We want a companion robot for people who leave a cat or dog at home all day: a plush sitting cat that watches, listens and speaks, so the owner can look in on the pet and talk to it from a phone app. It doesn't have to move by itself. It will live in homes with children too, so it has to pass as a toy and feel like one. Plan on 10,000 a year.

It has to go into a carton 330 mm high, 300 mm wide and 330 mm deep, and weigh under 1 kg. It should stay sitting on a 10 degree slope, such as a soft sofa. I want at least 90 degrees of view across the diagonal, and 3.5 hours of streaming on a charge over home 2.4 GHz Wi-Fi. It charges overnight from any 5 V USB-C lead, without the owner having to undress the cat, and drawing the plug (allow 20 N) mustn't pull anything out with it. Work to EN 71-1: anything a child can grip on the face or around the camera takes a 90 N pull, and whatever covers the lens takes a 90 N push. People will wipe it with a damp cloth, not wash it. If the electronics fail, we must be able to swap them without unpicking a seam.

We have a general product shop with partners around it: machining, sheet metal, casting, plastics, rubber and foam moulding, extrusion, 3D printing, die cutting, sewing and cloth shaping, and board assembly. Standard electronics and fasteners come from catalogues.

# The design

**Where the camera and the weight go**

Two demands pull against each other. The cat must be soft all over, yet it carries a camera, a speaker, a radio and a battery that someone has to reach without unpicking a seam.

The obvious place for the camera is behind an eye. An 18 mm eye could hide a lens, but the camera's board would then be sewn into the stuffed head, and a failed camera would mean a cut seam. A collar comes off, so the camera goes into a pod on the collar, at the throat, 132 mm above the floor. The nose overhangs the lens, but lies more than 75 degrees above its axis. The bought camera sees 100 degrees across the diagonal, so half its view is 50 degrees.

The battery can't join it there. Streaming takes 1.8 W, and 1.8 W x 3.5 h = 6.3 Wh. Two 1,000 mAh cells in parallel hold 2.0 Ah x 3.7 V = 7.4 Wh; one cell would hold 3.7 Wh, too little. The pair measures 50 x 34 x 10 mm, and the pod is only about 29 mm high and 16 mm deep. So cells, main board and speaker go into a box of 60 x 85 x 31 mm, in a cloth pocket in the back. A belly pocket would put the flap on the side that everyone looks at. In the back, the pocket opens rearward and 36 degrees up, where a hand reaches it easily. The price is a speaker that faces away from the pet. Whether the pet hears it well is to be tested; if not, the sound needs a way to the front.

**A skin that fits, and something firm inside**

The skin has 34 pieces of 1 mm polyester plush. Cut flat and sewn inside out, they would take their shape only from the stuffing. I have each piece stretched over a last instead, so it arrives with its curve and follows the firm parts underneath. A last can't turn an edge in, so one panel runs on under its neighbour, by 10 mm at most seams, and is stitched through both. The under panel sinks by the cloth's thickness, so the outside stays level. The cut edge is hidden only by the pile. Each paw half serves both sides of the cat, which saves lasts.

Blown fibre fills the head, tail, legs and haunches. In the trunk it would let the box wander and the head sink towards the lens, and it would need a bag of pellets for weight. A solid core of soft foam does all three jobs. It has beds for the pocket, the cable sleeve and the tail's root, and it rises through the neck to a dome of 38 mm radius inside the head. Pocket and sleeve cross the middle of the cat, so the core is two halves, one for each side of them.

**Ninety newtons on a small face**

Eyes and nose are small enough to choke on. Each is an ABS moulding on a hollow 6 mm post with a 6.9 mm barb, pushed through the plush and one felt of 86 x 48 mm that backs all three. A nylon washer snaps over the barb. The post's thinnest loaded section is about 23 mm², so 90 N gives under 4 MPa. The washer is 18 mm across, over a 6 mm hole, so it spreads the pull on the felt.

The pod is two PC-ABS shells. Four 1.7 mm screws from the neck side hold the front, at 22.5 N each and about 2 MPa of shear in the plastic threads. The back has two pegs that pass through eyes in the moulded TPU straps. The straps leave the pod at about 20 degrees to its face, so 45 N outward on each means 45/tan 20° = 124 N across its peg. Acting 1.7 mm above the root, that gives about 25 MPa, some half of what PC-ABS bears. The peg's root is still a sharp corner, which raises the stress; it must be rounded before release. The straps meet at the nape in an acetal clasp with one screw.

For the push, the black polycarbonate window goes in from inside, with its flange behind the opening's edge, and stands on the pod's board with four 2 mm legs: 90 N over 12.6 mm² is 7 MPa. A clear cover 1.5 mm thick is welded behind the lens opening. I leave 0.5 mm between it and the rim of the lens barrel, and estimate that it sinks about half of that.

**Getting the cable through and the heat out**

One eight-core cable joins pod and box, through a cloth sleeve in the core. The box end is 10 x 2.9 mm, or about 10.1 mm across its rounded corners, so the sleeve has an 11 mm bore. At the pod end, a 13 x 7 mm flange on the plug sits behind a 10.6 x 4.6 mm opening, so a tug on the cable moves the plug by 0.25 mm at most and can't draw it from the socket. The other end plugs into the shut box from outside. Spare cable lies in a figure of eight in the 15 mm of pocket above the box, and lets the box come right out.

Of the 1.8 W, the camera uses 0.4 W in the pod, which leaves 1.4 W in a box wrapped in foam and plush. Charging raises that to an estimated 1.7 W. Both end walls of the ABS base have ten slots each. Air enters low, passes the cells and then a finned aluminium spreader pressed to the board through a soft pad, and leaves at the top through a mesh window in the flap. I expect about 60 °C on the board in a 25 °C room. A guard stops the regulator at 85 °C. The cells' own temperature has yet to be worked out: such cells usually allow 45 °C on charge and 60 °C in use.

The charging plug enters through a slot in that mesh, with the flap shut. A hook-and-loop strap 12 mm wide, lapped 50 mm over the lid, holds the box: 600 mm² at a cautious 0.1 N/mm² is 60 N. The plug sits 21 mm beyond the strap, so drawing it at 20 N tips the box about its lower end and asks 20 x 68.5/47.5 = 29 N of the strap. Charging at 0.56 A puts 0.28 A into each cell and takes about four hours.

At 10,000 a year, moulds suit all the rigid plastic parts. The spreader is a sawn extrusion, and the pads and flat felts are die cut. Radio module, camera, speaker, cells, switches, plugs and screws are bought.

**Building it, and opening it again**

Face, ears and tail are made up first, then the whole empty skin is sewn. Fibre goes in, the core halves are squeezed in through the open seat, and the seat is closed. At that point the cat holds no metal, so it can pass a metal detector. The collar goes on next, its cable is drawn down the sleeve and plugged into the tested box, and the box is strapped into its pocket. For service, the flap peels open, the strap lifts and the cable unplugs. One screw frees the collar.

**Against the brief**

- Carton: met. The cat is about 300 mm high, 260 mm wide and 291 mm deep, tail included.
- Under 1 kg: likely, but not shown. I allowed 710 g; the solid core may bring it nearer 800 g. The pieces must be added up once its foam is chosen.
- 10 degree slope: to be tested. With the centre of mass about 110 mm up, it shifts 110 x tan 10° = 19 mm, over a base some 140 mm long. Its distance from the base's ends must still be calculated.
- View: to be tested. The camera is rated at 100 degrees, but the front edge of the window's 7.6 mm opening lies 2.2 mm ahead of the lens barrel and may darken the corners.
- 3.5 hours: to be tested. It needs 85 per cent of the cells' nominal energy, so losses and ageing have little room. Worn to 80 per cent, they last 5.9 Wh / 1.8 W = 3.3 h, a miss: it takes larger cells or a lower draw, unless the buyer, still to be asked, wants 3.5 hours from new cells only. The bought radio module works on 2.4 GHz; its reach from inside the cat is to be tested too.
- Overnight charging with the flap shut: about four hours on paper. To be tested with short plugs, as the socket's mouth lies some 15 mm below the mesh.
- 20 N on the plug: to be tested. The strap's lap holds 60 N against 29 N on estimate, but its stitches in the thin pocket cloth are unproven.
- 90 N pull and push: the sections above have margin, but for the pegs' sharp roots. Seams, the washers' grip on barbs and felt, the straps' eyes, clasp, weld, lens cover and the board under the window's legs are to be tested.
- Damp wiping: to be tested. The pod keeps out lint, not water, and its microphone ports are open. If they let water in, they need a membrane.
- Electronics swapped without unpicking: met.
- Passing as a toy: not shown. Small parts, flammability, chemistry and electrical safety need checking too, with the flap open, as a child can peel it.

Three more weak spots remain. The radio module's USB is slow, so live pictures are 640 x 480, and only stills use the camera's full 2 megapixels. Each core half is about 84 mm wide and must squeeze through a seat opening 52 mm wide; I want that tried before the foam grade is fixed. And the board's temperature is an estimate until it is measured inside a closed cat.

design.py (build123d, millimetres) builds the pieces and their assembly, and ends with product, the parts list, where each made piece names the folder of its shop programs. Its other words: bodies: what moves as one, the first standing still; joins: how the copies of a body hold; joints: a tree, each at 0 in the pose drawn; holds_by: the pair that keeps a setting, or hand, or load; stops: copies that meet at the end of a range; followers: pushed along until they touch; cables: drawn only; order: each copy with the way it comes from, and how far; show: about six seconds of the product at work; flexes: a piece that bends as the hinge; in_place: wound, tied or threaded where it sits; yearly: how many are made in a year; spec: the ratings, loads, sizes and flows of such a product. Part 1 of 2:

FILE: design.py
"""Plush sitting-cat companion robot with a camera collar. The cat faces -y; its left side is +x."""

import math
from bisect import bisect
from functools import cache, reduce
from itertools import accumulate

from build123d import *


# ---------------------------------------------------------------- plush: sizes
CLOTH = 1.0  # short-pile polyester plush; each panel is shaped over a last instead of being cut flat
LAP, ALLOWANCE = 10, 6  # the lap of a seam; that of hems and linings, and where the cloth runs steeply away
TUCK, TUCK_SHORT = (-12, 0), (-1, 3)  # between these distances past a seam the under panel sinks by the cloth's thickness; the second at centre seams
SEAM_DEPTH, SEAM_WIDTH = 1.4, 3.0  # a seam draws the cloth in
CENTRE = 0.1  # the upper panel ends this far before the foot of a centre seam
SQUASH = 3  # soles and seat flatten on the floor
FAR = 320  # beyond the cat

NECK_X, NECK_Y, NECK_AT = 67, 52, -7  # half axes of the neck, and y of its middle
COLLAR_Z, COLLAR_RISE = 152, 0.28  # height of the collar at y = 0; it lies lower in front

# Rows along y: y, half width, bottom, widest line, top, fullness below, fullness above.
FACE_SEAM, EAR_SEAM = -63, -23
HEAD = [(-87, 0, 206, 206, 206, 2, 2), (-85, 15, 190, 205, 217, 2, 2), (-80, 31, 174, 204, 232, 2, 2), (-73, 46, 162, 203, 247, 2.1, 2.1),
        (FACE_SEAM, 61, 152, 202, 260, 2.3, 2.1), (-46, 75, 140, 203, 275, 2.4, 2.1), (EAR_SEAM, 81, 135, 204, 283, 2.3, 2.1),
        (6, 75, 143, 206, 277, 2.3, 2.1), (32, 56, 160, 208, 259, 2.2, 2), (48, 32, 182, 209, 238, 2, 2), (55, 0, 209, 209, 209, 2, 2)]
CROWN = (245, 265)  # between these heights the centre seam fades into the pile
LEG_X, PAW_SEAM = 51, -66
LEG = [(-94, 0, 24, 24, 24, 2, 2), (-90, 19, 9, 24, 39, 2.2, 2.1), (-81, 31, -1, 24, 49, 2.5, 2.2), (PAW_SEAM, 38, -5, 26, 55, 2.5, 2.3),
       (-53, 39, -4, 33, 69, 2.4, 2.3), (-38, 39, 0, 42, 82, 2.4, 2.5), (-22, 37, 6, 50, 90, 2.3, 2.7), (-9, 25, 22, 56, 85, 2.1, 2.2), (-3, 0, 58, 58, 58, 2, 2)]
HAUNCH_X, SIDE_SEAM = 84, 24
HAUNCH_LEAN, HAUNCH_KNEE = 0.005, 40  # above the knee the thigh leans in to the back
INSTEP = 53  # the hind paw's lap runs so high up the thigh
HAUNCH = [(-1, 0, 20, 20, 20, 2, 2), (2, 15, 8, 20, 31, 2.2, 2.1), (11, 26, 0, 20, 39, 2.5, 2.3), (SIDE_SEAM, 32, -4, 22, 46, 2.5, 2.4),
          (34, 32, -4, 31, 74, 2.5, 2.3), (46, 32, -4, 39, 104, 2.5, 2.3), (62, 30, -3, 43, 118, 2.5, 2.3), (82, 24, 1, 43, 102, 2.4, 2.2),
          (95, 14, 17, 43, 75, 2.1, 2), (99, 0, 43, 43, 43, 2, 2)]
# The gusset that fills the fold between thigh and trunk: its outline (y, z), its x in the trunk and in the thigh, and its lean there
GUSSET = [(25, 30), (27, 21), (35, 15), (46, 11), (60, 9), (75, 9), (87, 15), (93, 26), (95, 42), (94, 60), (89, 79), (82, 96), (70, 106), (56, 104), (45, 90), (36, 70), (30, 54), (26, 41)]
GUSSET_X, GUSSET_LEAN = (37, 86), 0.17

# Rows up the trunk: z, rise toward the back, y of the breast, (x, y) of chest, shoulder front, shoulder, waist, hip and rump, y of the spine.
TRUNK = [(-2, 0, 50, (10, 51), (19, 54), (26, 59), (31, 67), (31, 77), (20, 89), 93),
         (7, 0, 24, (15, 26), (28, 31), (39, 40), (48, 52), (54, 76), (38, 101), 109),
         (23, 0, -20, (19, -17), (34, -7), (44, 14), (56, 43), (69, 73), (50, 107), 119),
         (44, 0, -46, (28, -42), (52, -31), (57, -7), (58, 32), (75, 68), (54, 107), 121),
         (65, 0, -59, (36, -52), (67, -42), (82, -20), (69, 22), (75, 61), (54, 102), 117),
         (87, 0.04, -63, (39, -55), (70, -45), (86, -19), (77, 20), (73, 53), (50, 92), 106),
         (110, 0.1, -61, (37, -54), (67, -43), (83, -17), (77, 16), (66, 45), (43, 77), 89),
         (130, 0.2, -58, (33, -52), (60, -38), (76, -13), (71, 14), (55, 38), (31, 57), 64)]
SEAT_MIDDLE = (0, 72, -4)
CREASE, CREASE_R = [(54, -56, 86), (67, -49, 93), (84, -35, 99)], 4  # the fold across each shoulder: the line that it curves round, and its radius
NECK = [(-8, 1), (0, 1), (8, 0.99), (16, 0.93), (26, 0.7)]  # height over the collar's middle, share of the neck's size
NECK_TOP = 33
NECK_ANGLES = (-62, -35, -6, 22, 45, 66)

# The ear, seen from the front: its outline and that of the white lining, each closed inside the head.
EAR_OUTER = [(42, 232), (62, 225), (73, 238), (79, 255), (80, 271), (78, 286), (73, 296), (66, 300), (55, 296), (42, 288), (30, 279), (20, 268), (24, 249)]
EAR_INNER = [(46, 243), (57, 237), (63, 243), (67, 255), (68, 267), (68, 277), (66, 283), (62, 286), (56, 284), (48, 279), (39, 272), (33, 264), (35, 252)]
EAR_MIDDLE = (53, 263)
EAR_HOLLOW = [(-4, 0), (-4, 0.5), (-5, 0.9)]  # y from the ear's seam, share of the lining's outline
EAR_RIM = [(-9, 0.2), (-10, 0.5), (-7, 0.85), (0, 1)]  # y, share of the way from lining to outline
EAR_BACK = [(7, 0.93), (14, 0.72), (19, 0.38), (21, 0)]  # y, share of the outline

# The tail: x, y of its middle, heading from +y toward -x, radius.
TAIL_Z, TAIL_ROOT_R, TAIL_ROOT_Y = 45, 15, 112  # its root reaches so far into the rump
TAIL = [(0, 102, 0, TAIL_ROOT_R), (0, 113, 0, TAIL_ROOT_R), (0, 124, 0, TAIL_ROOT_R), (-3, 137, 28, 16), (-13, 148, 60, 18), (-30, 153, 86, 22),
        (-51, 153, 92, 30), (-73, 151, 92, 42), (-98, 150, 90, 47), (-122, 150, 90, 39), (-137, 150, 90, 23), (-144, 150, 90, 0)]

# Seams as seen from the front: (x, z).
NECK_SEAM = [(0, 141), (45, 141), (60, 149), (66, 155), (FAR, 155)]  # under the collar
CHEST_X = 48
CHEST_SEAM = [(30, 152), (38, 125), (45, 106), (49, 88), (LEG_X, 73)]
LEG_SEAM = [(LEG_X, 73), (44, 71.5), (36, 68.5), (26, 63), (18, 57), (12.5, 49), (11, 40)]
BELLY_Z = 28
SEAT_X, SEAT_Z = 36, 22
OPENING_TOP, OPENING_BOTTOM = [(0, 147.5), (18, 146.5), (31.5, 144)], [(31.5, 67), (18, 68.3), (0, 69)]  # the pocket's mouth
EAR_BASE, EAR_STUB = (8, 80), 0.7  # the ear is set in between these angles of the head's outline, this far off it

# Face
EYE_AT, EYE_TURN, EYE_D, EYE_H, EYE_WALL = (28.5, -76.5, 223), 20, 18, 7, 2
EYE_RIM = (0.5, 1.2)  # width and height of the rim round its dome
NOSE_AT, FACE_TIP = (0, -85.5, 213), 13  # eyes and nose look up by FACE_TIP
NOSE_OUTLINE = [(0, -7), (4, -5), (8, -1), (9.5, 2.5), (6.5, 5.3), (0, 6)]
NOSE_DOME = [(0, 1), (1.3, 0.96), (2.6, 0.86), (3.8, 0.67), (4.7, 0.42), (5.2, 0.12)]  # height, share of the outline
NOSTRIL_AT, NOSTRIL_R, NOSE_GROOVE_R = (4.4, -3.6, 3.4), 1.3, 0.4
NOSE_WELL, NOSE_WELLS = (2.8, 2), [(5.2, 1.5), (-5.2, 1.5)]  # they core out its back
MOUTH_STEM, MOUTH_CURVE, MOUTH_W, MOUTH_PROUD = 205.8, [(0, 200), (7.5, 194.5), (15, 198)], 1.5, 0.45
POST_D, POST_BORE, POST_LENGTH, BARB_D, POST_HOLE = 6, 2.5, 13, 6.9, 6
PATCH, PATCH_Z, PATCH_R, PATCH_T = (86, 48), 214, 16, 1  # one felt backs both eyes, the nose and the mouth, across the centre seam
WASHER_D, WASHER_T, WASHER_H, WASHER_CONE_D, WASHER_SLIT = 18, 3, 8, 7.6, 0.8
CLAW_TIP, CLAW_ROOT, WASHER_SQUEEZE = 1.1, 1.6, 0.3  # thickness of the washer's four claws; it presses so far into cloth and felt

# Inside the plush
FIBRE = {"Head": 40, "Tail": 15, "Leg": 7, "Haunch": 8}  # grams of blown polyester fibre in each, 0.03 g/cm3
DOME_R, DOME_Z = 38, 170  # the core ends in a dome inside the head, which keeps the chin off the lens
FILLED = 2.2 * CLOTH  # fibre and core are drawn to the depth of the laps; they swell to the skin, and close round felts and allowances
LINING = 0.5  # cloth of pocket, sleeve, mesh and loops
POCKET_AT, POCKET_TILT = (0, 58, 85), 36  # middle of the box's floor; the pocket opens backward and up
POCKET_W, POCKET_Y, POCKET_R, POCKET_REACH = 63, (-57.5, 47), 5, 70  # it leaves room for air at both ends of the box
FLAP_W, FLAP_Y, FLAP_HINGE_Z, FLAP_OPEN = 90, (-57.5, 48.5), 35.5, 100  # the flap laps over the pocket's mouth
MESH_W, MESH_Y, MESH_SLOT = 52, (-50, 41), (15, 9)  # its window for air and sound, and the bound slot for the charging plug
TAPE_X, TAPE_Y, TAPE_BITE = (33, 43), (-51, 43), 0.2  # hook-and-loop tape on each side of the mouth; the hooks sink so far into the loops
BELT_W, BELT_T, BELT_Y, BELT_LAP = 12, 1.5, -5, 50  # the hook-and-loop strap that holds the box down
SLEEVE_D, SLEEVE_AT, SLEEVE_FROM, SLEEVE_SAG = 11, -50, -56.5, [(-38, 129), (0, 115)]

# ---------------------------------------------------------------- collar: sizes
DRAFT, PIN_DRAFT, LEAD_IN = 1, 0.6, 0.3
FIT, PLAY = 0.15, 0.3  # clearance a side: between two mouldings, and round a bought or a soft part
STRAP_H, STRAP_T, STRAP_EDGE, STRAP_EASE = 14.6, 3.4, 1.2, 0.3
STRAP_ENDS = (23.6, 4)  # x at which it ends in the pod and in the clasp
TONGUE_X, TONGUE_H, PEG, PEG_X = 31, 20, (2.8, 8), 28.5  # within that x it is a tongue, whose eye lies over a peg in the pod
FLARE_X, FLARE_UP, FLARE_DOWN = (47, 27), 2.6, 10.2
RIB_R, RIB_H, RIB_X = 1.7, 12, 6.6  # the rib that holds it in the clasp
KEEPER_ANGLES, KEEPER_PROUD = (-27, -19), 1
LOOP_ANGLE, LOOP_W, LOOP_PLAY = 42, 8, 0.2

# The pod's own frame: x across, y up, z forward from the neck.
POD_Z, BEND_R = 132, 81  # height of the lens; radius of the neck at throat and nape
POD_DEPTH, POD_WALL, FACE_R, POD_EDGE = 16, 1.5, 120, 2.6
POD_ROWS = [(-13, 84, 30), (17, 73, 27.6)]  # z, length, height
POD_RIM = POD_WALL + STRAP_T  # the shells meet this far off the neck
POD_CHANNEL, POD_BACK_L = 25.6, 61  # between the back's walls; its length
FASCIA, FASCIA_DEPTH = (69, 22), 0.25
BEZEL, BEZEL_Z, WINDOW, WINDOW_T = (36, 21), 16.6, (32, 17), 1.5
WINDOW_SEAT, WINDOW_FOOT, WINDOW_WALL, WINDOW_FLANGE, WINDOW_LEGS, WINDOW_LEG_D = 13, 10.6, 1.2, 1.2, (31, 5.8), 2  # it goes in from behind, and the board backs its legs
LENS_D, LENS_RINGS, IR_X, IR_D = 7, [(13.5, 0.2), (10.5, 0.4)], 10.5, 2.4
LENS_HOLE, COVER_T, COVER_FLANGE, LENS_GASKET = LENS_D + 2 * PLAY, 1.5, (11, 1), (13, 3, 6.7)  # the gasket is squeezed by 30 per cent, and its hole grips the barrel
COVER_RELIEF = 70  # draft of the recess behind the cover: its flank stands clear of the lens's barrel
LIGHT_X, LIGHT_D, LIGHT_SKIRT, LIGHT_SEAT, LIGHT_TOP = 26.5, 4, 6.4, 10.2, 13.4
POD_BOARD, POD_BOARD_Z = (66, 23, 1), 7
POD_SCREWS, POD_SCREW, POD_WELL = (40, 15), (1.7, 6), 3.6
POD_PINS, POD_PIN = [(20.3, 1), (-20.3, 1)], (2, 3.5)  # they line up back, board and front, one way round only
POD_PLUG, POD_PLUG_FLANGE = (10, 4, 6), (13, 7, 1)  # the cable's moulded boot
CAMERA_CARRIER, CAMERA_HEAD, CAMERA_H = (14, 12, 1), (8.5, 8.5, 3), 6
MIC_X, MIC_Y, MIC_PORT, BOOT, BOOT_Y, BOOT_PAD, BOOT_SQUEEZE = 11.5, -8.5, 1, (5, 6.8), -9.4, 1.6, 1
CLASP, CLASP_DEPTH, CLASP_WALL, CLASP_SCREW, CLASP_BOSS_Z = (21, 19), 8.5, 1.3, (1.7, 5), 5.2
LIGHT_FOOT, COVER_Z = POD_BOARD_Z + POD_BOARD[2] + FIT, BEZEL_Z - WINDOW_T - COVER_FLANGE[1]
POD_WELL_Z, CLASP_SEAT = POD_BOARD_Z - 1.2, CLASP_BOSS_Z + 1.4  # where the screws' heads bear

# ---------------------------------------------------------------- electronics box: sizes
BOX_W, BOX_L, BOX_H, BOX_R, BOX_WALL, BOX_PARTING, BOX_DRAFT, BOX_EDGE = 60, 85, 31, 5, 2, 21, 1.5, 3
LIP_T, LIP_H, LIP_PLAY = 0.9, 1.5, 0.1
BOX_SCREWS, BOX_SCREW, WELL_D = (BOX_W - 2 * BOX_R, BOX_L - 2 * BOX_R), (2.6, 8), 5.3
BOARD_W, BOARD_Y, BOARD_T, BOARD_NOTCH = 54, (-38.5, 5), 1.6, 6.6
BOARD_SCREWS, BOARD_SCREW = [(x, y) for x in (-22.5, 22.5) for y in (-28, 1)], (2, 8)
# Air enters by the slots in the box's lower end, passes the cell and then the spreader's fins, and leaves by those in its upper end and its lid.
VENTS, VENT_PITCH, VENT_W, VENT_RAIL, LID_VENT = 10, 4, 2.4, 3, (2, 4.5, -35.8)  # the rail is left at the rim; width, length and y of the lid's slots
SPREADER_Y, SPREADER_L, SPREADER_T, FINS, FIN_T, FIN_PITCH = -16, 21, 1.6, 7, 1.2, 6.4
THERMAL_PAD, THERMAL_GAP, CELL_PAD = (36, 20, 1.5), 1.2, (18, 18, 12)  # squeezed by 20 and by 24 per cent
CELL, CELL_Y, CELL_PLAY = (50, 34, 10), 15, 1  # two cells 503450, one on the other
BAY_RIB, RIB_L, END_RIB_X = (1.3, 3.5), 8, 12  # thickness and height of the ribs round cell and spreader
BELT_GUIDE, BELT_GUIDE_X = (14, 1.3, 2.5), 18  # the ribs between which the strap lies
SPEAKER_Y, SPEAKER_D, SPEAKER_H, SPEAKER_RIM, MAGNET_D = 19.5, 40, 6.5, 2.5, 18
SPEAKER_GASKET, SPEAKER_GAP = (33, 2), 1.35
SPEAKER_RING = (1.3, 3.4)  # wall and height of its seat
GRILLE, GRILLE_D = [(4, 6), (8, 12), (11.5, 18), (15, 24)], 1.6  # radius, holes
USB_AT, USB, USB_RECESS = (0, -26), (8.94, 3.26, 7.5), (13, 7)  # upright USB-C receptacle; room for the plug's grip
USB_LEGS, USB_PEGS = (4.8, 4.3), 3.75
SLIDER_AT, SLIDER_TRAVEL, SLIDER_KNOB, SLIDE_SWITCH, LEVER = (-16, -19), 2, (5, 4), (9, 3.6, 3.5), (1.5, 1.5, 2)
CAP_PLAY, SLOT_PLAY = 0.4, 0.7  # slider and button lie this far under the lid; the slider's slot runs this far past its travel
BUTTON_AT, BUTTON_TRAVEL, BUTTON_D, TACT_SWITCH, PLUNGER = (16, -19), 0.3, 8, (6, 6, 3.5), (3.5, 0.8)
MODULE_AT, MODULE, COAX_AT = (0, -7), (18, 19.2, 3.2), (6, 7.1)  # ESP32-S3-WROOM-1U
LINK_AT, LINK_MOUTH, LINK_SOCKET, LINK_GRIP, LINK_D = (0, -35.1), -37.7, (10, 4.25, 2.95), (10, 2.9, 9), 2.8  # JST SH, 8 poles
LINK_NOTCH, LINK_GUIDE = (10.4, 3.05), 2.4  # the port for the plug's boot; ribs carry it on so far inside, and take side pulls off the socket
LAMP_AT, LAMP_D = (14, -28), 2.5  # the charging lamp and the hole over it
LEAD_X, LEAD_Y, LEAD_MOUTH, LEAD_SOCKET, LEAD_GRIP, LEAD_PITCH = {3: -14, 2: 14}, -0.3, 4.1, (7.6, 5.5), 2.5, 2  # JST PH sockets of cell and speaker, by their poles
PLUG_GRIP = 0.015  # a plug's ribs are this much oversize
ANTENNA, ANTENNA_Z = (25, 5, 0.3), BOX_PARTING + 4.3  # on the lid's wall, beside the speaker

BASE = (Align.CENTER, Align.CENTER, Align.MIN)
SHEET = Plane.XZ  # patterns are drawn as seen from the front
EYES = [Pos(side * EYE_AT[0], *EYE_AT[1:]) * Rot(0, 0, side * EYE_TURN) * Rot(90 - FACE_TIP, 0, 0) for side in (1, -1)]
NOSE = Pos(NOSE_AT) * Rot(90 - FACE_TIP, 0, 0)
POCKET = Pos(POCKET_AT) * Rot(POCKET_TILT - 90, 0, 0)
POD = Pos(0, NECK_AT - NECK_Y, POD_Z) * Rot(90, 0, 0)
NAPE = Pos(0, NECK_AT + NECK_Y, COLLAR_Z + COLLAR_RISE * (NECK_AT + NECK_Y + POD_WALL)) * Rot(0, 0, 180) * Rot(90, 0, 0)


# ---------------------------------------------------------------- plush: stuffed bodies
def run_along(points):
    return [0, *accumulate((b - a).length for a, b in zip(points, points[1:]))]


def half_ring(points, count=25):
    """Points along a line from seam to seam, closer together near the seams."""
    run = run_along(points)
    if run[-1] < 1e-6:
        return [points[0]] * count
    spots = [run[-1] * (k / (count - 1) - 0.125 * math.sin(2 * math.pi * k / (count - 1))) for k in range(1, count - 1)]
    inner = [points[i] + (points[i + 1] - points[i]) * ((s - run[i]) / (run[i + 1] - run[i])) for s in spots for i in [bisect(run, s) - 1]]
    return [points[0], *inner, points[-1]]


def both_sides(half, x=0):
    return half + [Vector(2 * x - p.X, p.Y, p.Z) for p in half[-2:0:-1]]


def oval(y, half, bottom, mid, top, below, above):
    """Half a section across y, from its bottom to its top."""
    turns = [(k / 360 - 0.5) * math.pi for k in range(361)]
    sized = [(t, 2 / (above if t > 0 else below), top - mid if t > 0 else bottom - mid) for t in turns]
    return [Vector(half * round(math.cos(t), 9) ** e, y, mid + high * abs(math.sin(t)) ** e) for t, e, high in sized]


def faired(rings, step, poles):
    """Rings at even steps on cubic splines through the given ones. poles: the axis of each end that closes to a point."""
    gaps = [sum((q - p).length for p, q in zip(a, b)) / len(a) for a, b in zip(rings, rings[1:])]
    run, cap = [0, *accumulate(gaps)], 1.5
    first, last = cap * bool(poles[0]), run[-1] - cap * bool(poles[1])
    count = round((last - first) / step) | 1
    spots, lines = [first + (last - first) * k / count for k in range(count + 1)], []
    for line in zip(*rings):
        free = Edge.make_spline(list(line), parameters=run)
        ways = [Vector(free.geom_adaptor().DN(end, 1)) for end in (0, run[-1])]
        ways = [way - Vector(axis) * way.dot(Vector(axis)) if axis else way for way, axis in zip(ways, poles)]
        curve = Edge.make_spline(list(line), ways, parameters=run, scale=False).geom_adaptor()
        lines.append([Vector(curve.Value(s)) for s in spots])
    return [list(ring) for ring in zip(*lines)]


def sunk(rings, depth):
    """The rings with each point moved inward, square to the surface, by depth(point)."""
    out = []
    for k, ring in enumerate(rings):
        before, after = rings[max(k - 1, 0)], rings[min(k + 1, len(rings) - 1)]
        inward = [((ring[(i + 1) % len(ring)] - p).normalized() + (p - ring[i - 1]).normalized()).cross(after[i] - before[i]).normalized() for i, p in enumerate(ring)]
        out.append([p + way * depth(p) for p, way in zip(ring, inward)])
    return out


def seam(distance):
    return SEAM_DEPTH * math.exp(-abs(distance) / SEAM_WIDTH)


def dent(distance, depth, width):
    return depth * math.exp(-((distance / width) ** 2))


def seated(rings):
    low = lambda z: z if z > SQUASH else max(z + SQUASH, 0) ** 2 / (4 * SQUASH)
    return [[Vector(p.X, p.Y, low(p.Z)) for p in ring] for ring in rings]


def along_y(rows, x, step):
    halves = [[p + Vector(x, 0, 0) for p in half_ring(oval(*row))] for row in rows]
    return faired([both_sides(half, x) for half in halves], step, [(0, 1, 0)] * 2)


def eased(value, start, end):
    share = min(max((value - start) / (end - start), 0), 1)
    return share * share * (3 - 2 * share)


def leaning(rings):
    return [[p - Vector(lean(p.Z), 0, 0) for p in ring] for ring in rings]


@cache
def head_rings():
    rings = sunk(along_y(HEAD, 0, 4.5), lambda p: max(seam(p.X) * (1 - 0.7 * eased(p.Z, *CROWN)), dent(p.Y - FACE_SEAM, SEAM_DEPTH, SEAM_WIDTH)))
    for seat in map(Plane, (*EYES, NOSE)):  # the washers clamp the cloth flat
        flat = lambda p: p - seat.z_dir * (p - seat.origin).dot(seat.z_dir) * eased((p - seat.origin).length, WASHER_D, WASHER_D / 2)
        rings = [[flat(p) for p in ring] for ring in rings]
    return rings


@cache
def leg_rings():
    return seated(sunk(along_y(LEG, LEG_X, 4), lambda p: max(seam(p.X - LEG_X) * 0.8, dent(p.Y - PAW_SEAM, SEAM_DEPTH, SEAM_WIDTH))))


def lean(z):
    return HAUNCH_LEAN * max(z - HAUNCH_KNEE, 0) ** 2


@cache
def haunch_rings():
    rings = sunk(along_y(HAUNCH, HAUNCH_X, 4.5), lambda p: max(seam(p.X - HAUNCH_X) * dent(p.Z, 0.8, HAUNCH_KNEE), dent(p.Y - SIDE_SEAM, 1, SEAM_WIDTH)))
    return seated(leaning(rings))


def gusset_rings():
    return [[Vector(x - slope * z, y, z) for y, z in GUSSET[::-1]] for x, slope in zip(GUSSET_X, (0, GUSSET_LEAN))]


@cache
def trunk_rings():
    rows = list(TRUNK)
    for high, share in NECK:
        side = [(NECK_X * share * math.cos(math.radians(a)), NECK_AT + NECK_Y * share * math.sin(math.radians(a))) for a in NECK_ANGLES]
        rows.append((COLLAR_Z + high, COLLAR_RISE, NECK_AT - NECK_Y * share, *side, NECK_AT + NECK_Y * share))
    rings = []
    for z, rise, breast, *side, spine in rows:
        points = [Vector(x, y, z + rise * y) for x, y in [(0, spine), *side[::-1], (0, breast)]]
        line = Edge.make_spline(points, [Vector(1, 0, 0), Vector(-1, 0, 0)], parameters=run_along(points), scale=False)
        rings.append(both_sides(half_ring(line.positions([k / 150 for k in range(151)]), 29)))
    rings = [[Vector(SEAT_MIDDLE)] * len(rings[0]), *rings, [Vector(0, NECK_AT, COLLAR_Z + NECK_TOP)] * len(rings[0])]
    return seated(sunk(faired(rings, 7, [(0, 0, 1)] * 2), lambda p: (seam(p.X) + dent(abs(p.X) - CHEST_X, dent(p.Z - 85, SEAM_DEPTH, 25), 8)) * (p.Y < 0)))


@cache
def ear_rings():
    def outline(points):
        line = Edge.make_spline([Vector(x, 0, z) for x, z in points], periodic=True, parameters=list(range(len(points) + 1))).geom_adaptor()
        return [Vector(line.Value(k / 3)) for k in range(3 * len(points))]

    outer, inner, middle = outline(EAR_OUTER), outline(EAR_INNER), Vector(EAR_MIDDLE[0], 0, EAR_MIDDLE[1])
    mixed = lambda rows, starts, ends: [[a + (b - a) * share + Vector(0, EAR_SEAM + y, 0) for a, b in zip(starts, ends)] for y, share in rows]
    point = [middle] * len(outer)
    return faired(mixed(EAR_HOLLOW, point, inner) + mixed(EAR_RIM, inner, outer) + mixed(EAR_BACK, point, outer), 2.5, [(0, 1, 0)] * 2)


@cache
def tail_rings():
    rings = []
    for x, y, heading, radius in TAIL:
        place = Location((x, y, TAIL_Z), (0, 0, heading)) * Location((0, 0, 0), (0, 90, 0))
        rings.append([(place * Location(p)).position for p in both_sides(half_ring(oval(0, radius, -radius, 0, radius, 2, 2), 17))])
    return seated(sunk(faired(rings, 6, [None, (1, 0, 0)]), lambda p: seam(p.Z - TAIL_Z) * min(max(-p.X - TAIL_ROOT_R, 0) / 30, 0.8)))


RINGS = {"head": head_rings, "trunk": trunk_rings, "leg": leg_rings, "haunch": haunch_rings, "gusset": gusset_rings, "ear": ear_rings, "tail": tail_rings}


def lofted(rings, inset, in_halves=True):
    """One solid through the rings; with an inset, what lies that deep under its surface."""
    rings = sunk(rings, lambda p: inset)
    for end in (0, -1):
        ring = rings[end]
        middle = sum(ring, Vector()) / len(ring)
        axis = sum(((a - middle).cross(b - middle) for a, b in zip(ring, ring[1:] + ring[:1])), Vector()).normalized()
        rings[end] = [p - axis * (p - middle).dot(axis) for p in ring]
    half = len(rings[0]) // 2
    spline = lambda points, closed=False: Edge.make_spline(points, periodic=closed, parameters=list(range(len(points) + closed)))
    wire = lambda ring: Wire([spline(ring[: half + 1]), spline(ring[half:] + ring[:1])] if in_halves else [spline(ring, True)])
    return Solid.make_loft([wire(ring) for ring in rings])


def tuck(*past, ramp=TUCK):
    """How deep cloth lies that is so far past each seam under which it runs."""
    return CLOTH * sum(eased(distance, *ramp) for distance in past)


def centre_tuck(past):
    return tuck(past, ramp=TUCK_SHORT)


def hind_tuck(p):
    """One paw serves both sides, so its lap lies under a thigh that leans either way."""
    return tuck(p.Y - SIDE_SEAM) + 2 * lean(min(p.Z, INSTEP))


def neck_seam(x):
    (x0, z0), (x1, z1) = next(pair for pair in zip(NECK_SEAM, NECK_SEAM[1:]) if abs(x) <= pair[1][0])
    return z0 + (z1 - z0) * (abs(x) - x0) / (x1 - x0)


def into_head(p):
    _, half, _, mid, *_ = next(row for row in HEAD if row[0] == EAR_SEAM)
    return half - math.hypot(p.X, p.Z - mid)


# White lies under grey, the left half under the right, and the front under the back; hood and seat lie on top.
TUCKS = {
    "face": lambda p: tuck(p.Y - FACE_SEAM, ramp=TUCK_SHORT) + centre_tuck(-p.X),
    "hood": lambda p: centre_tuck(-p.X),
    "head back": lambda p: tuck(SIDE_SEAM - p.Y, neck_seam(FAR) - p.Z) + centre_tuck(-p.X),
    "ear rim": lambda p: tuck(into_head(p)) + centre_tuck(p.Y - EAR_SEAM),
    "ear lining": lambda p: CLOTH,
    "ear back": lambda p: tuck(into_head(p)),
    "chest": lambda p: CLOTH + centre_tuck(-p.X),
    "shoulder": lambda p: tuck(p.Z - neck_seam(p.X), p.Y - SIDE_SEAM),
    "inner leg": lambda p: tuck(p.X - LEG_X, p.Y - SIDE_SEAM) + centre_tuck(-p.X),
    "front paw left": lambda p: tuck(p.Y - PAW_SEAM) + centre_tuck(LEG_X - p.X),
    "front paw right": lambda p: tuck(p.Y - PAW_SEAM),
    "hind paw left": lambda p: hind_tuck(p) + centre_tuck(HAUNCH_X - p.X),
    "hind paw right": hind_tuck,
    "haunch": lambda p: tuck(HAUNCH_X - p.X),
    "back": lambda p: tuck(min(SEAT_X - abs(p.X), SEAT_Z - p.Z)) + centre_tuck(-p.X),
    "tail underside": lambda p: centre_tuck(p.Z - TAIL_Z),
}


@cache
def body(name, inset=0, panel_=None):
    """A stuffed body; with a panel, as that panel lies on it."""
    rings = RINGS[name]()
    return lofted(sunk(rings, TUCKS[panel_]) if panel_ in TUCKS else rings, inset, name not in ("ear", "gusset"))


@cache
def last(names, inset=0, panel_=None):
    """Several bodies as one."""
    whole = reduce(lambda whole, other: whole.fuse(other), [body(name, inset, panel_) for name in names])
    return whole.cut(crease(inset)) if panel_ == "shoulder" else whole


def crease(inset):
    path = Edge.make_three_point_arc(*CREASE)
    return Solid.sweep(Face(Wire.make_circle(CREASE_R + inset, Plane(path @ 0, z_dir=path % 0))), Wire([path]))


# ---------------------------------------------------------------- plush: patterns and panels
def shape(*runs):
    """A flat shape round runs of points: two points are a line, more a curve. Straight lines close the gaps."""
    edges = [Edge.make_spline([Vector(p) for p in run]) if len(run) > 2 else Edge.make_line(*run) for run in runs if len(run) > 1]
    edges += [Edge.make_line(a[-1], b[0]) for a, b in zip(runs, runs[1:] + runs[:1]) if a[-1] != b[0]]
    face = Face(Wire(edges))
    return face if face.normal_at().Z > 0 else -face


def strip(x0, x1, z0=-10, z1=FAR):
    return shape([(x0, z0)], [(x1, z0)], [(x1, z1)], [(x0, z1)])


def disc(x, z, d):
    return Face(Wire.make_circle(d / 2, Plane((x, z, 0))))


def rounded_strip(wide, ends, r, by=0):
    with BuildSketch() as outline:
        with Locations((0, sum(ends) / 2)):
            RectangleRounded(wide + 2 * by, ends[1] - ends[0] + 2 * by, r + by)
    return outline.sketch.face()


def patch_outline(by=0):
    return rounded_strip(PATCH[0], (PATCH_Z - PATCH[1] / 2, PATCH_Z + PATCH[1] / 2), PATCH_R, by)


def post_holes(depth):
    """Where the posts of eyes and nose pass the cloth that lies that deep, seen from the front."""
    return [disc(p.X, p.Z, POST_HOLE) for p in ((seat * Pos(Z=-depth)).position for seat in (*EYES, NOSE))]


def opening(by=0):
    whole = lambda half: [(-x, z) for x, z in half[::-1] if x] + half if half[0][0] == 0 else half + [(-x, z) for x, z in half[::-1] if x]
    return shape(whole([(x, z + by) for x, z in OPENING_TOP]), whole([(x, z - by) for x, z in OPENING_BOTTOM]))


def head_outline(grown):
    """The stretch of the head's outline on which the ear stands."""
    _, half, bottom, mid, top, below, above = next(row for row in HEAD if row[0] == EAR_SEAM)
    line = oval(0, half + grown, bottom, mid, top + grown, below, above)
    return [(p.X, p.Z) for p in line[180 + 2 * EAR_BASE[0] : 181 + 2 * EAR_BASE[1] : 12]]


def widened(pattern, by):
    return Face(pattern.outer_wire().offset_2d(by))


def ear_pattern(grown):
    base = head_outline(grown)
    return shape(base, [(base[-1][0], FAR)], [(FAR, FAR)], [(FAR, base[0][1])])


@cache
def patterns():
    """Each panel of the cat's left side with its laps: the bodies that it covers, its outline as seen from the front, and the y between which it lies."""
    left = strip(-LAP, FAR)
    above = shape([(-FAR, NECK_SEAM[0][1])], *[[p] for p in NECK_SEAM[1:]], [(FAR, FAR)], [(-FAR, FAR)])
    ear = ear_pattern(EAR_STUB - LAP)
    lining = Face(Wire([Edge.make_spline([Vector(p) for p in EAR_INNER], periodic=True, parameters=list(range(len(EAR_INNER) + 1)))]))
    chest = shape(CHEST_SEAM, LEG_SEAM, [(LEG_SEAM[-1][0], BELLY_Z)], [(-LAP, BELLY_Z)], [(-LAP, CHEST_SEAM[0][1])])
    inner = strip(-LAP, LEG_X + LAP, z1=LEG_SEAM[0][1])
    outer = shape(CHEST_SEAM, [(LEG_X + CENTRE, LEG_SEAM[0][1] - 1)], [(LEG_X + CENTRE, -10)], [(FAR, -10)], [(FAR, FAR)], [(CHEST_SEAM[0][0], FAR)])
    seat = lambda less: strip(less - SEAT_X, SEAT_X - less, z1=SEAT_Z - less)
    fore, hind = ("trunk", "leg"), ("haunch", "gusset", "trunk")
    holes = [seat(LAP), disc(0, TAIL_Z, 2 * TAIL_ROOT_R + PLAY), opening()]
    return {  # where the felt backs the face's centre seam, that has no lap
        "face": (("head",), left - (patch_outline() & strip(-FAR, -CENTRE)) - post_holes(CLOTH / 2), -FAR, FACE_SEAM + LAP),
        "hood": (("head", "trunk", "ear"), (left & above) - ear_pattern(EAR_STUB), FACE_SEAM, SIDE_SEAM),
        "head back": (("head", "trunk"), strip(-LAP, FAR, neck_seam(FAR) - ALLOWANCE), SIDE_SEAM - LAP, FAR),
        "ear rim": (("ear",), ear - lining, -FAR, EAR_SEAM + ALLOWANCE),
        "ear lining": (("ear",), ear & widened(lining, ALLOWANCE / 2), -FAR, EAR_SEAM),
        "ear back": (("ear",), ear, EAR_SEAM, FAR),
        "chest": (("trunk",), (left & widened(chest, LAP)) - Pos(Y=LAP) * above - disc(0, POD_Z, SLEEVE_D + 2 * LINING), -FAR, LAP),
        "shoulder": (fore, outer - Pos(Y=LAP) * above, PAW_SEAM, SIDE_SEAM + LAP),
        "inner leg": (fore, inner - chest, PAW_SEAM, SIDE_SEAM + LAP),
        "front paw left": (("leg",), strip(LEG_X - LAP, FAR), -FAR, PAW_SEAM + LAP),
        "front paw right": (("leg",), strip(0, LEG_X - CENTRE), -FAR, PAW_SEAM + LAP),
        "hind paw left": (("haunch",), strip(HAUNCH_X - LAP, FAR, z1=INSTEP), -FAR, SIDE_SEAM + LAP),
        "hind paw right": (("haunch",), strip(0, HAUNCH_X - CENTRE, z1=INSTEP), -FAR, SIDE_SEAM + LAP),
        "haunch": (("haunch",), strip(HAUNCH_X - LAP, FAR), SIDE_SEAM, FAR),
        "back": (hind, strip(-LAP, HAUNCH_X - CENTRE, z1=neck_seam(FAR)) - holes, SIDE_SEAM, FAR),
        "seat": (("trunk",), seat(0), SIDE_SEAM, FAR),
    }


def prism(pattern, front, back):
    return Compound([Solid.extrude(SHEET.offset(-back) * face, SHEET.z_dir * (back - front)) for face in pattern.faces()])


@cache
def panel(name):
    names, pattern, front, back = patterns()[name]
    stuffed, under, outline = last(names, 0, name), last(names, CLOTH, name), prism(pattern, front, back)
    with BuildPart() as cloth:
        add(stuffed)
        add(outline, mode=Mode.INTERSECT)
        add(under, mode=Mode.SUBTRACT)
    return cloth.part


def right_panel(name):
    """It ends on the centre seam, over the left panel's lap."""
    left = panel(name)
    with BuildPart() as twin:
        add(left)
        split(bisect_by=Plane.YZ.offset(CENTRE))
        mirror(about=Plane.YZ, mode=Mode.REPLACE)
    return twin.part


def other_side(part):
    with BuildPart() as twin:
        add(part)
        mirror(about=Plane.YZ, mode=Mode.REPLACE)
    return twin.part


def make_face_left():
    return panel("face")


def make_face_right():
    return right_panel("face")


def make_hood_left():
    return panel("hood")


def make_hood_right():
    return right_panel("hood")


def make_head_back_left():
    return panel("head back")


def make_head_back_right():
    return right_panel("head back")


def make_ear_rim_left():
    return panel("ear rim")


def make_ear_rim_right():
    return other_side(panel("ear rim"))


def make_ear_lining_left():
    return panel("ear lining")


def make_ear_lining_right():
    return other_side(panel("ear lining"))


def make_ear_back_left():
    return panel("ear back")


def make_ear_back_right():
    return other_side(panel("ear back"))


def make_chest_left():
    return panel("chest")


def make_chest_right():
    return right_panel("chest")


def make_shoulder_left():
    return panel("shoulder")


def make_shoulder_right():
    return other_side(panel("shoulder"))


def make_inner_leg_left():
    return panel("inner leg")


def make_inner_leg_right():
    return right_panel("inner leg")


def make_haunch_left():
    return panel("haunch")


def make_haunch_right():
    return other_side(panel("haunch"))


def make_back_left():
    return panel("back")


def make_back_right():
    return right_panel("back")


def make_front_paw_left_half():
    return panel("front paw left")


def make_front_paw_right_half():
    return panel("front paw right")


def make_hind_paw_left_half():
    return panel("hind paw left")


def make_hind_paw_right_half():
    return panel("hind paw right")


def make_seat():
    return panel("seat")


def tail_pattern():
    """The tail seen from above, with the allowance at its root."""
    return strip(-FAR, FAR, 0) - strip(-2 * TAIL_ROOT_R, FAR, 0, TAIL_ROOT_Y)


def tail_half(name, start, way):
    stuffed, under = body("tail", 0, name), body("tail", CLOTH, name)
    with BuildPart() as half:
        add(stuffed)
        extrude(Pos(Z=start) * tail_pattern(), FAR, dir=(0, 0, way), mode=Mode.INTERSECT)
        add(under, mode=Mode.SUBTRACT)
    return half.part


def make_tail_top():
    return tail_half("tail top", TAIL_Z + CENTRE, 1)


def make_tail_underside():
    return tail_half("tail underside", TAIL_Z + LAP, -1)


def make_ear_stiffener():
    outline = [(p.X, p.Z) for p in min(sunk(ear_rings(), lambda p: 2 * CLOTH), key=lambda ring: abs(ring[len(ring) // 2].Y - EAR_SEAM))]
    base = head_outline(EAR_STUB)
    with BuildPart() as felt:
        with BuildSketch():
            add(shape(*[[p] for p in outline]))
            add(shape(*[[p] for p in base], [(base[-1][0], base[0][1])]), mode=Mode.SUBTRACT)
        extrude(amount=PATCH_T / 2, both=True)
    return felt.part


def make_mouth():
    """Satin stitch: a stem under the nose and two curves."""
    on_face = lambda x, z: Vector(x, body("head").find_intersection_points(Axis((max(abs(x), SEAM_WIDTH / 2), -FAR, z), (0, 1, 0)))[0][0].Y - MOUTH_PROUD, z)
    curve = Edge.make_three_point_arc(*MOUTH_CURVE).positions([k / 5 for k in range(6)])
    stem = [on_face(0, MOUTH_STEM + (curve[0].Y - MOUTH_STEM) * k / 3) for k in range(4)]
    with BuildPart() as thread:
        with Locations(stem[-1]):
            Sphere(MOUTH_W * 0.7)
        for points in (stem, *([on_face(side * p.X, p.Y) for p in curve] for side in (1, -1))):
            path = Edge.make_spline(points)
            with BuildSketch(Plane(path @ 0, z_dir=path % 0)):
                Circle(MOUTH_W / 2 * (1 if points is stem else 0.9))
            sweep(path=path)
    return thread.part


# ---------------------------------------------------------------- pocket, sleeve and closure
def pocket_outline(grown=0):
    return rounded_strip(POCKET_W, POCKET_Y, POCKET_R, grown)


def pocket_room(grown=0):
    return Solid.extrude(Pos(Z=-grown) * pocket_outline(grown), (0, 0, POCKET_REACH))


def in_pocket_frame(inset):
    return POCKET.inverse() * body("trunk", inset)


def pocket_pattern():
    return pocket_outline(ALLOWANCE) - disc(0, SLEEVE_AT, SLEEVE_D)


def pocket_last():
    return in_pocket_frame(CLOTH + LINING).cut(pocket_room(LINING))


def make_pocket():
    with BuildPart() as pocket:
        add(in_pocket_frame(CLOTH))
        add(pocket_room(), mode=Mode.SUBTRACT)
        add(pocket_last(), mode=Mode.SUBTRACT)
        extrude(Pos(Z=-2 * LINING) * pocket_pattern(), POCKET_REACH, mode=Mode.INTERSECT)
    return pocket.part


def on_back(pattern, inset):
    """The trunk under that pattern, in the pocket's frame."""
    return in_pocket_frame(inset) & Solid.extrude(pattern.face(), (0, 0, POCKET_REACH))


def layer(pattern, outside, inside):
    """Cloth that lies between these depths under the skin of the back; negative depths lie over it."""
    top, under = on_back(pattern, outside), in_pocket_frame(inside)
    with BuildPart() as cloth:
        add(top)
        add(under, mode=Mode.SUBTRACT)
    return cloth.part


def flap_pattern():
    return rounded_strip(FLAP_W, (FLAP_Y[0], FLAP_Y[1] + ALLOWANCE), POCKET_R) - rounded_strip(MESH_W, MESH_Y, POCKET_R)


def flap_room():
    return on_back(rounded_strip(FLAP_W, (FLAP_Y[0], FLAP_Y[1] + POCKET_R), POCKET_R, -CLOTH) & strip(-FAR, FAR, -FAR, FLAP_Y[1] - CLOTH), -2 * CLOTH)


def make_back_flap():
    """It lies over both tapes. Its hem turns down to the back, and its lower edge is stitched flat on it."""
    over_hinge = Solid.extrude(strip(-FLAP_W, FLAP_W, FLAP_Y[1], FLAP_W), (0, 0, POCKET_REACH)).cut(in_pocket_frame(-CLOTH))
    blank, room = layer(flap_pattern(), -3 * CLOTH, 0), flap_room()
    with BuildPart() as flap:
        add(blank)
        add(room, mode=Mode.SUBTRACT)
        add(over_hinge, mode=Mode.SUBTRACT)
    return flap.part


def mesh_pattern():
    return rounded_strip(MESH_W, MESH_Y, POCKET_R, ALLOWANCE) - Pos(USB_AT) * rounded_strip(MESH_SLOT[0], (-MESH_SLOT[1] / 2, MESH_SLOT[1] / 2), 3)


def make_flap_mesh():
    """Knitted polyester net, 60 per cent open, stitched behind the flap's window. Its holes aren't drawn"""
    return layer(mesh_pattern(), -2 * CLOTH, LINING - 2 * CLOTH)


@cache
def make_hook_tape():
    return layer(strip(*TAPE_X, *TAPE_Y), -CLOTH - TAPE_BITE, 0)


@cache
def make_loop_tape():
    return layer(strip(*TAPE_X, *TAPE_Y), -2 * CLOTH, -CLOTH)


def make_box_strap():
    """Two tails, each sewn down one wall of the pocket, that lap over the lid."""
    with BuildPart() as belt:
        with BuildSketch(Plane.XZ.offset(-BELT_Y)):
            RectangleRounded(BOX_W + 2 * BELT_T, 2 * (BOX_H + BELT_T), BOX_EDGE + BELT_T)
            RectangleRounded(BOX_W, 2 * BOX_H, BOX_EDGE, mode=Mode.SUBTRACT)
            with Locations((0, BOX_H + 1.5 * BELT_T)):
                Rectangle(BELT_LAP, BELT_T)
        extrude(amount=BELT_W / 2, both=True)
        split(bisect_by=Plane.XY)
    return belt.part


def sleeve_path():
    end = POCKET * Pos(0, SLEEVE_AT, -LINING)
    points = [Vector(0, SLEEVE_FROM, POD_Z), *(Vector(0, y, z) for y, z in SLEEVE_SAG), end.position]
    return Edge.make_spline(points, [Vector(0, 1, 0), Plane(end).z_dir], parameters=run_along(points), scale=False)


def sleeve_rod(d, past=0):
    path = sleeve_path()
    ends = [Edge.make_line(path @ 0 - (path % 0) * past, path @ 0), path, Edge.make_line(path @ 1, path @ 1 + (path % 1) * past)] if past else [path]
    return Solid.sweep(Face(Wire.make_circle(d / 2, Plane(ends[0] @ 0, (0, 0, 1), path % 0))), Wire(ends))


def make_cable_sleeve():
    with BuildPart() as sleeve:
        add(sleeve_rod(SLEEVE_D + 2 * LINING))
        add(sleeve_rod(SLEEVE_D, 2), mode=Mode.SUBTRACT)
    return sleeve.part


# ---------------------------------------------------------------- core and stuffing
@cache
def core_body():
    trunk = lofted(trunk_rings()[:-2], FILLED)
    with BuildPart() as foam:
        add(trunk)
        with Locations((0, NECK_AT, DOME_Z)):
            Sphere(DOME_R, rotation=(0, 0, 90))
    return foam.part


def tail_bed():
    return Solid.make_cylinder(TAIL_ROOT_R + PLAY, 2 * LAP, Plane((0, TAIL_ROOT_Y, TAIL_Z), z_dir=(0, 1, 0)))


def core_beds():
    return [POCKET * pocket_room(LINING), sleeve_rod(SLEEVE_D + 2 * LINING, 4), tail_bed()]


@cache
def make_trunk_core_left():
    """The halves go in one after the other through the open seat, on each side of pocket and sleeve. The skin holds them together."""
    trunk, beds = core_body(), core_beds()
    with BuildPart() as foam:
        add(trunk)
        for bed in beds:
            add(bed, mode=Mode.SUBTRACT)
        split(bisect_by=Plane.YZ.offset(CENTRE))
    return foam.part


def make_trunk_core_right():
    return other_side(make_trunk_core_left())


def stuffing(parts, less=()):
    """The fibre in these parts of the skin, up to the core."""
    trunk = core_body().cut(tail_bed())
    with BuildPart() as fibre:
        for part in parts:
            add(part)
        for part in (trunk, *less):
            add(part, mode=Mode.SUBTRACT)
    return fibre.part


def make_head_stuffing():
    posts = [seat * Pos(Z=-POST_LENGTH - CLOTH) * Solid.make_cone(WASHER_CONE_D / 2 + 1, WASHER_D / 2 + 5, POST_LENGTH + 3 * CLOTH) for seat in (*EYES, NOSE)]
    return stuffing([body("head", FILLED), body("ear", FILLED), body("ear", FILLED).mirror(Plane.YZ)], posts)


def make_tail_stuffing():
    return stuffing([body("tail", CLOTH + FIT, "tail underside")])


@cache
def make_leg_stuffing():
    return stuffing([lofted(leg_rings()[1:-1], FILLED)])


@cache
def make_haunch_stuffing():
    return stuffing([lofted(haunch_rings()[1:-1], FILLED)])


# ---------------------------------------------------------------- features of the mouldings
def post(d, root, tip, mode=Mode.ADD, draft=DRAFT):
    """A drafted boss or well at each current location, d across at its tip."""
    radii = (d / 2 + abs(tip - root) * math.tan(math.radians(draft)), d / 2)
    with Locations((0, 0, min(root, tip))):
        Cone(*radii[:: 1 if tip > root else -1], abs(tip - root), align=BASE, mode=mode)


def bore(d, z0, z1, mode=Mode.SUBTRACT):
    with Locations((0, 0, z0)):
        Cylinder(d / 2, z1 - z0, align=BASE, mode=mode)


def pilot(screw, mouth, floor):
    """The hole for a thread-forming screw, with its lead-in."""
    d = round(0.8 * screw[0], 1)
    post(d - abs(floor - mouth) * math.tan(math.radians(PIN_DRAFT)), mouth, floor, Mode.SUBTRACT, PIN_DRAFT)
    post(d, mouth, mouth + math.copysign(LEAD_IN, floor - mouth), Mode.SUBTRACT, 45)


def slab(size, z0, z1, r=0, draft=0, mode=Mode.ADD, at=((0, 0),)):
    """A block from z0 to z1 with corners of radius r, round-ended if r is None; it narrows by its draft."""

    def outline(x, y, z, less):
        with BuildSketch() as sketch:
            if r is None:
                SlotOverall(*grown(size, -less))
            elif r:
                RectangleRounded(*grown(size, -less), r - less)
            else:
                Rectangle(*grown(size, -less))
        return Pos(x, y, z) * sketch.sketch.face()

    for x, y in at:
        if draft:
            loft([outline(x, y, z0, 0), outline(x, y, z1, abs(z1 - z0) * math.tan(math.radians(draft)))], ruled=True, mode=mode)
        else:
            extrude(outline(x, y, z0, 0), z1 - z0, dir=(0, 0, 1), mode=mode)


def grown(size, by):
    return [side + 2 * by for side in size[:2]]


def corners(size):
    return [(i * size[0] / 2, j * size[1] / 2) for i in (-1, 1) for j in (-1, 1)]


# ---------------------------------------------------------------- eyes and nose
CATCH_Z = WASHER_SQUEEZE - CLOTH - PATCH_T - WASHER_H - 0.05

def safety_post(top):
    """The hollow, barbed post behind an eye or the nose"""
    bore(POST_D, CATCH_Z, 0, Mode.ADD)
    post(POST_D - 0.6, CATCH_Z, -POST_LENGTH, draft=math.degrees(math.atan((BARB_D - POST_D + 0.6) / 2 / (POST_LENGTH + CATCH_Z))))
    post(POST_BORE - 0.5, -POST_LENGTH, top, Mode.SUBTRACT)


def eye_dome(inset=0):
    radius = ((EYE_D / 2 - EYE_RIM[0]) ** 2 + EYE_H**2) / (2 * EYE_H)
    with BuildPart() as dome:
        with Locations((0, 0, EYE_H - radius)):
            Sphere(radius - inset)
        split(bisect_by=Plane.XY)
    return dome.part


def make_eye():
    with BuildPart() as hollow:
        add(eye_dome(EYE_WALL))
        post(BARB_D + 0.1, EYE_H, 0, Mode.SUBTRACT)
    with BuildPart() as eye:
        add(eye_dome())
        post(EYE_D, 0, EYE_RIM[1])
        add(hollow.part, mode=Mode.SUBTRACT)
        safety_post(EYE_H - EYE_WALL)
    return eye.part


def nose_dome():
    outline = NOSE_OUTLINE + [(-x, y) for x, y in NOSE_OUTLINE[-2:0:-1]]
    outline = outline[len(outline) // 2 :] + outline[: len(outline) // 2]
    ring = lambda z, share: Edge.make_spline([Vector(x * share, 1 + (y - 1) * share, z) for x, y in outline + outline[:1]], [Vector(-4 * share, 0, 0)] * 2, parameters=list(range(len(outline) + 1)), scale=False)
    return Solid.make_loft([Wire([ring(*row)]) for row in NOSE_DOME])


def make_nose():
    ridge = Edge.make_spline([Vector(0, 1 + (NOSE_OUTLINE[0][1] - 1) * share - 0.1, z + 0.1) for z, share in NOSE_DOME[1:]])
    with BuildPart() as nose:
        add(nose_dome())
        with BuildSketch(Plane(ridge @ 0, (1, 0, 0), ridge % 0)):
            Circle(NOSE_GROOVE_R)
        sweep(path=ridge, mode=Mode.SUBTRACT)
        with Locations(*[(side * NOSTRIL_AT[0], *NOSTRIL_AT[1:]) for side in (1, -1)]):
            Sphere(NOSTRIL_R, rotation=(0, 90, 0), mode=Mode.SUBTRACT)
        with Locations(*NOSE_WELLS):
            post(NOSE_WELL[0], 0, NOSE_WELL[1], Mode.SUBTRACT, 3)
        safety_post(NOSE_DOME[-1][0] - 1.8)
    return nose.part


def make_safety_washer():
    inner, cone = POST_D / 2 + 0.05, WASHER_CONE_D / 2
    root = (inner + cone) / 2 + CLAW_ROOT
    with BuildPart() as washer:
        with BuildSketch(Plane.XZ):
            Polygon((WASHER_D / 2, 0), (cone, 0), (inner, CLAW_TIP - WASHER_H), (inner, -WASHER_H), (inner + CLAW_TIP, -WASHER_H), (root, -WASHER_T - 0.7),
                    (root + 0.7, -WASHER_T), (WASHER_D / 2, -WASHER_T), align=None)
        revolve(axis=Axis.Z)
        with PolarLocations(0, 2, 45, 180):
            Box(2 * root + 2, WASHER_SLIT, 2 * WASHER_H, mode=Mode.SUBTRACT)
    return washer.part


def patch_pattern():
    return patch_outline() - post_holes(CLOTH + PATCH_T / 2)


def washer_seat(up=0):
    """The flat that the nose's washer lies on, behind the muzzle's tip."""
    return NOSE * Pos(Z=up + WASHER_SQUEEZE / 2 - CLOTH - PATCH_T - WASHER_T) * Solid.make_cylinder(WASHER_D / 2 + PLAY, WASHER_T)


def make_backing_patch():
    outline = prism(patch_pattern(), -FAR, FACE_SEAM + ALLOWANCE)
    with BuildPart() as patch:
        add(body("head", CLOTH))
        add(washer_seat(PATCH_T))
        add(outline, mode=Mode.INTERSECT)
        add(body("head", CLOTH + PATCH_T), mode=Mode.SUBTRACT)
        add(washer_seat(), mode=Mode.SUBTRACT)
    return patch.part


# ---------------------------------------------------------------- collar
def strap_place(angle):
    """The middle of the strap's inner face, at that angle from the cat's left: x outward, y upward."""
    a, b, t = NECK_X + STRAP_EASE, NECK_Y + POD_WALL, math.radians(angle)
    x, y = a * math.cos(t), NECK_AT + b * math.sin(t)
    out = Vector(b * math.cos(t), a * math.sin(t), 0).normalized()
    return Plane((x, y, COLLAR_Z + COLLAR_RISE * y), out, out.cross(Vector(0, 0, 1)))


def strap_angle(x, way):
    return way * math.degrees(math.acos(x / (NECK_X + STRAP_EASE)))


def strap_section(angle, proud=0):
    place = strap_place(angle)
    flare = eased(place.origin.X, *FLARE_X) * (angle < 0)
    top, bottom, thick = STRAP_H / 2 + FLARE_UP * flare + proud, -STRAP_H / 2 - FLARE_DOWN * flare - proud, STRAP_T + proud
    slope, rise = math.tan(math.radians(DRAFT)), COLLAR_RISE * place.x_dir.Y
    lean = lambda h: abs(h) * slope
    inside = 0.2 * proud
    face = shape([(inside + lean(bottom), bottom)], [(thick - lean(bottom), bottom)], [(thick, rise * thick)], [(thick - lean(top), top)], [(inside + lean(top), top)], [(inside, 0)])
    face = face.fillet_2d(STRAP_EDGE, [v for v in face.vertices() if abs(v.Y) > STRAP_H / 4])
    return place * face.outer_wire()


def band(start, end, count, proud=0, crowd=1):
    return Solid.make_loft([strap_section(start + (end - start) * (k / (count - 1)) ** crowd, proud) for k in range(count)])


def tongue_eye():
    with BuildPart() as eye:
        slab(grown(PEG, PLAY), 1, POD_ROWS[0][0] / 2, PEG[0] / 2, DRAFT, at=[(PEG_X, 0)])
    return eye.part


def tongue_waste():
    """What is cut from the strap's end to leave the tongue, in the pod's frame"""
    with BuildPart() as waste:
        slab((2 * TONGUE_X, 2 * POD_CHANNEL), POD_ROWS[0][0], POD_DEPTH)
        slab((FAR, TONGUE_H), POD_ROWS[0][0], POD_DEPTH, mode=Mode.SUBTRACT, at=[(STRAP_ENDS[0] + FAR / 2, 0)])
    return waste.part


@cache
def strap():
    place = strap_place(strap_angle(RIB_X, 1))
    rib = place.origin + place.x_dir * (STRAP_T + 0.2)
    level = COLLAR_Z + COLLAR_RISE * rib.Y
    with BuildPart() as part:
        add(band(strap_angle(STRAP_ENDS[0] - 2, -1), strap_angle(STRAP_ENDS[1] - 1, 1), 30, crowd=1.4))
        split(bisect_by=Plane.YZ.offset(STRAP_ENDS[1]))
        add([POD * tongue_waste(), POD * tongue_eye()], mode=Mode.SUBTRACT)
        with Locations((rib.X, rib.Y)):
            for tip in (-1, 1):
                post(2 * RIB_R - 0.2, level, level + tip * RIB_H / 2)
    return part.part


def make_strap_left():
    with BuildPart() as part:
        add(strap())
        add(band(*KEEPER_ANGLES, 4, KEEPER_PROUD))
    return part.part


def make_strap_right():
    return other_side(strap())


def loop_last(by=0):
    """The strap as a collar loop lies round it: x along it, z outward from the neck."""
    with BuildPart() as bar:
        with BuildSketch(Plane.YZ):
            RectangleRounded(*grown((STRAP_H, STRAP_T), LOOP_PLAY + by), STRAP_EDGE + by)
        extrude(amount=2 * LOOP_W, both=True)
    return bar.part


def make_collar_loop():
    """A ring of ribbon, whose whole back is bar-tacked to the neck"""
    with BuildPart() as loop:
        add(loop_last(LINING))
        add(loop_last(), mode=Mode.SUBTRACT)
        Box(LOOP_W, FAR, FAR, mode=Mode.INTERSECT)
    return loop.part


def loop_place(side):
    place = strap_place(LOOP_ANGLE)
    along = (strap_place(LOOP_ANGLE + 1).origin - strap_place(LOOP_ANGLE - 1).origin).normalized()
    flip = lambda v: Vector(side * v.X, v.Y, v.Z)
    return Location(Plane(flip(place.origin + (place.x_dir + Vector(0, 0, COLLAR_RISE * place.x_dir.Y)) * STRAP_T / 2), flip(along), flip(place.x_dir)))


def round_neck(off, radius=BEND_R):
    """All that lies within off of the neck, in the frame of the pod or the clasp."""
    return Solid.make_cylinder(radius + off, 80, Plane((0, -40, -radius), (0, 0, -1), (0, 1, 0)))


def behind_face(depth):
    return Pos(Z=POD_DEPTH) * round_neck(-depth, FACE_R)


@cache
def pod_body(inset=0):
    with BuildPart() as pod:
        for z, *size in POD_ROWS:
            with BuildSketch(Plane.XY.offset(z)):
                SlotOverall(*grown(size, -inset))
        loft(ruled=True)
        add(behind_face(inset), mode=Mode.INTERSECT)
        fillet(pod.faces().sort_by(Axis.Z)[-1].edges(), POD_EDGE - inset)
    return pod.part


@cache
def make_pod_front():
    board_top = POD_BOARD_Z + POD_BOARD[2]
    with BuildPart() as fittings:
        with Locations(*corners(POD_SCREWS)):
            post(2.2 * POD_SCREW[0], POD_DEPTH, board_top)
        with Locations((LIGHT_X, 0), (-LIGHT_X, 0)):
            post(LIGHT_SKIRT, POD_DEPTH, LIGHT_SEAT)
        with Locations(*POD_PINS):
            post(POD_PIN[0] + 2.2, POD_DEPTH, board_top + FIT)
        slab(grown(WINDOW, WINDOW_FLANGE + PLAY), POD_DEPTH, WINDOW_SEAT, None, DRAFT)
        add(behind_face(POD_WALL / 2), mode=Mode.INTERSECT)
    with BuildPart() as fascia:
        slab(FASCIA, 0, BEZEL_Z, None)
        add(behind_face(FASCIA_DEPTH), mode=Mode.SUBTRACT)
    with BuildPart() as bezel:
        slab(grown(BEZEL, 0.5), BEZEL_Z - 3, BEZEL_Z, None, 10)
        fillet(bezel.edges().group_by(Axis.Z)[-1], 0.8)
        add(behind_face(POD_WALL / 3), mode=Mode.SUBTRACT)
    with BuildPart() as front:
        add(pod_body())
        add([pod_body(POD_WALL), round_neck(POD_RIM), fascia.part], mode=Mode.SUBTRACT)
        add([fittings.part, bezel.part])
        slab(grown(WINDOW, FIT + 0.06), WINDOW_SEAT, BEZEL_Z + 1, None, DRAFT, Mode.SUBTRACT)
        slab(grown(WINDOW, FIT + LEAD_IN), WINDOW_SEAT, WINDOW_SEAT + LEAD_IN, None, 45, Mode.SUBTRACT)
        with Locations((LIGHT_X, 0), (-LIGHT_X, 0)):
            bore(LIGHT_D + 2 * FIT, 0, BEZEL_Z)
            post(LIGHT_D + 2 * FIT, LIGHT_SEAT, LIGHT_SEAT + LEAD_IN, Mode.SUBTRACT, 45)
        with Locations(*POD_PINS):
            post(POD_PIN[0] + 2 * FIT, board_top + FIT, POD_BOARD_Z + POD_PIN[1] + 0.8, Mode.SUBTRACT, PIN_DRAFT)
            post(POD_PIN[0] + 2 * FIT, board_top + FIT, board_top + FIT + LEAD_IN, Mode.SUBTRACT, 45)
        with Locations(*corners(POD_SCREWS)):
            pilot(POD_SCREW, board_top, POD_WELL_Z + POD_SCREW[1] + 0.8)
    return front.part
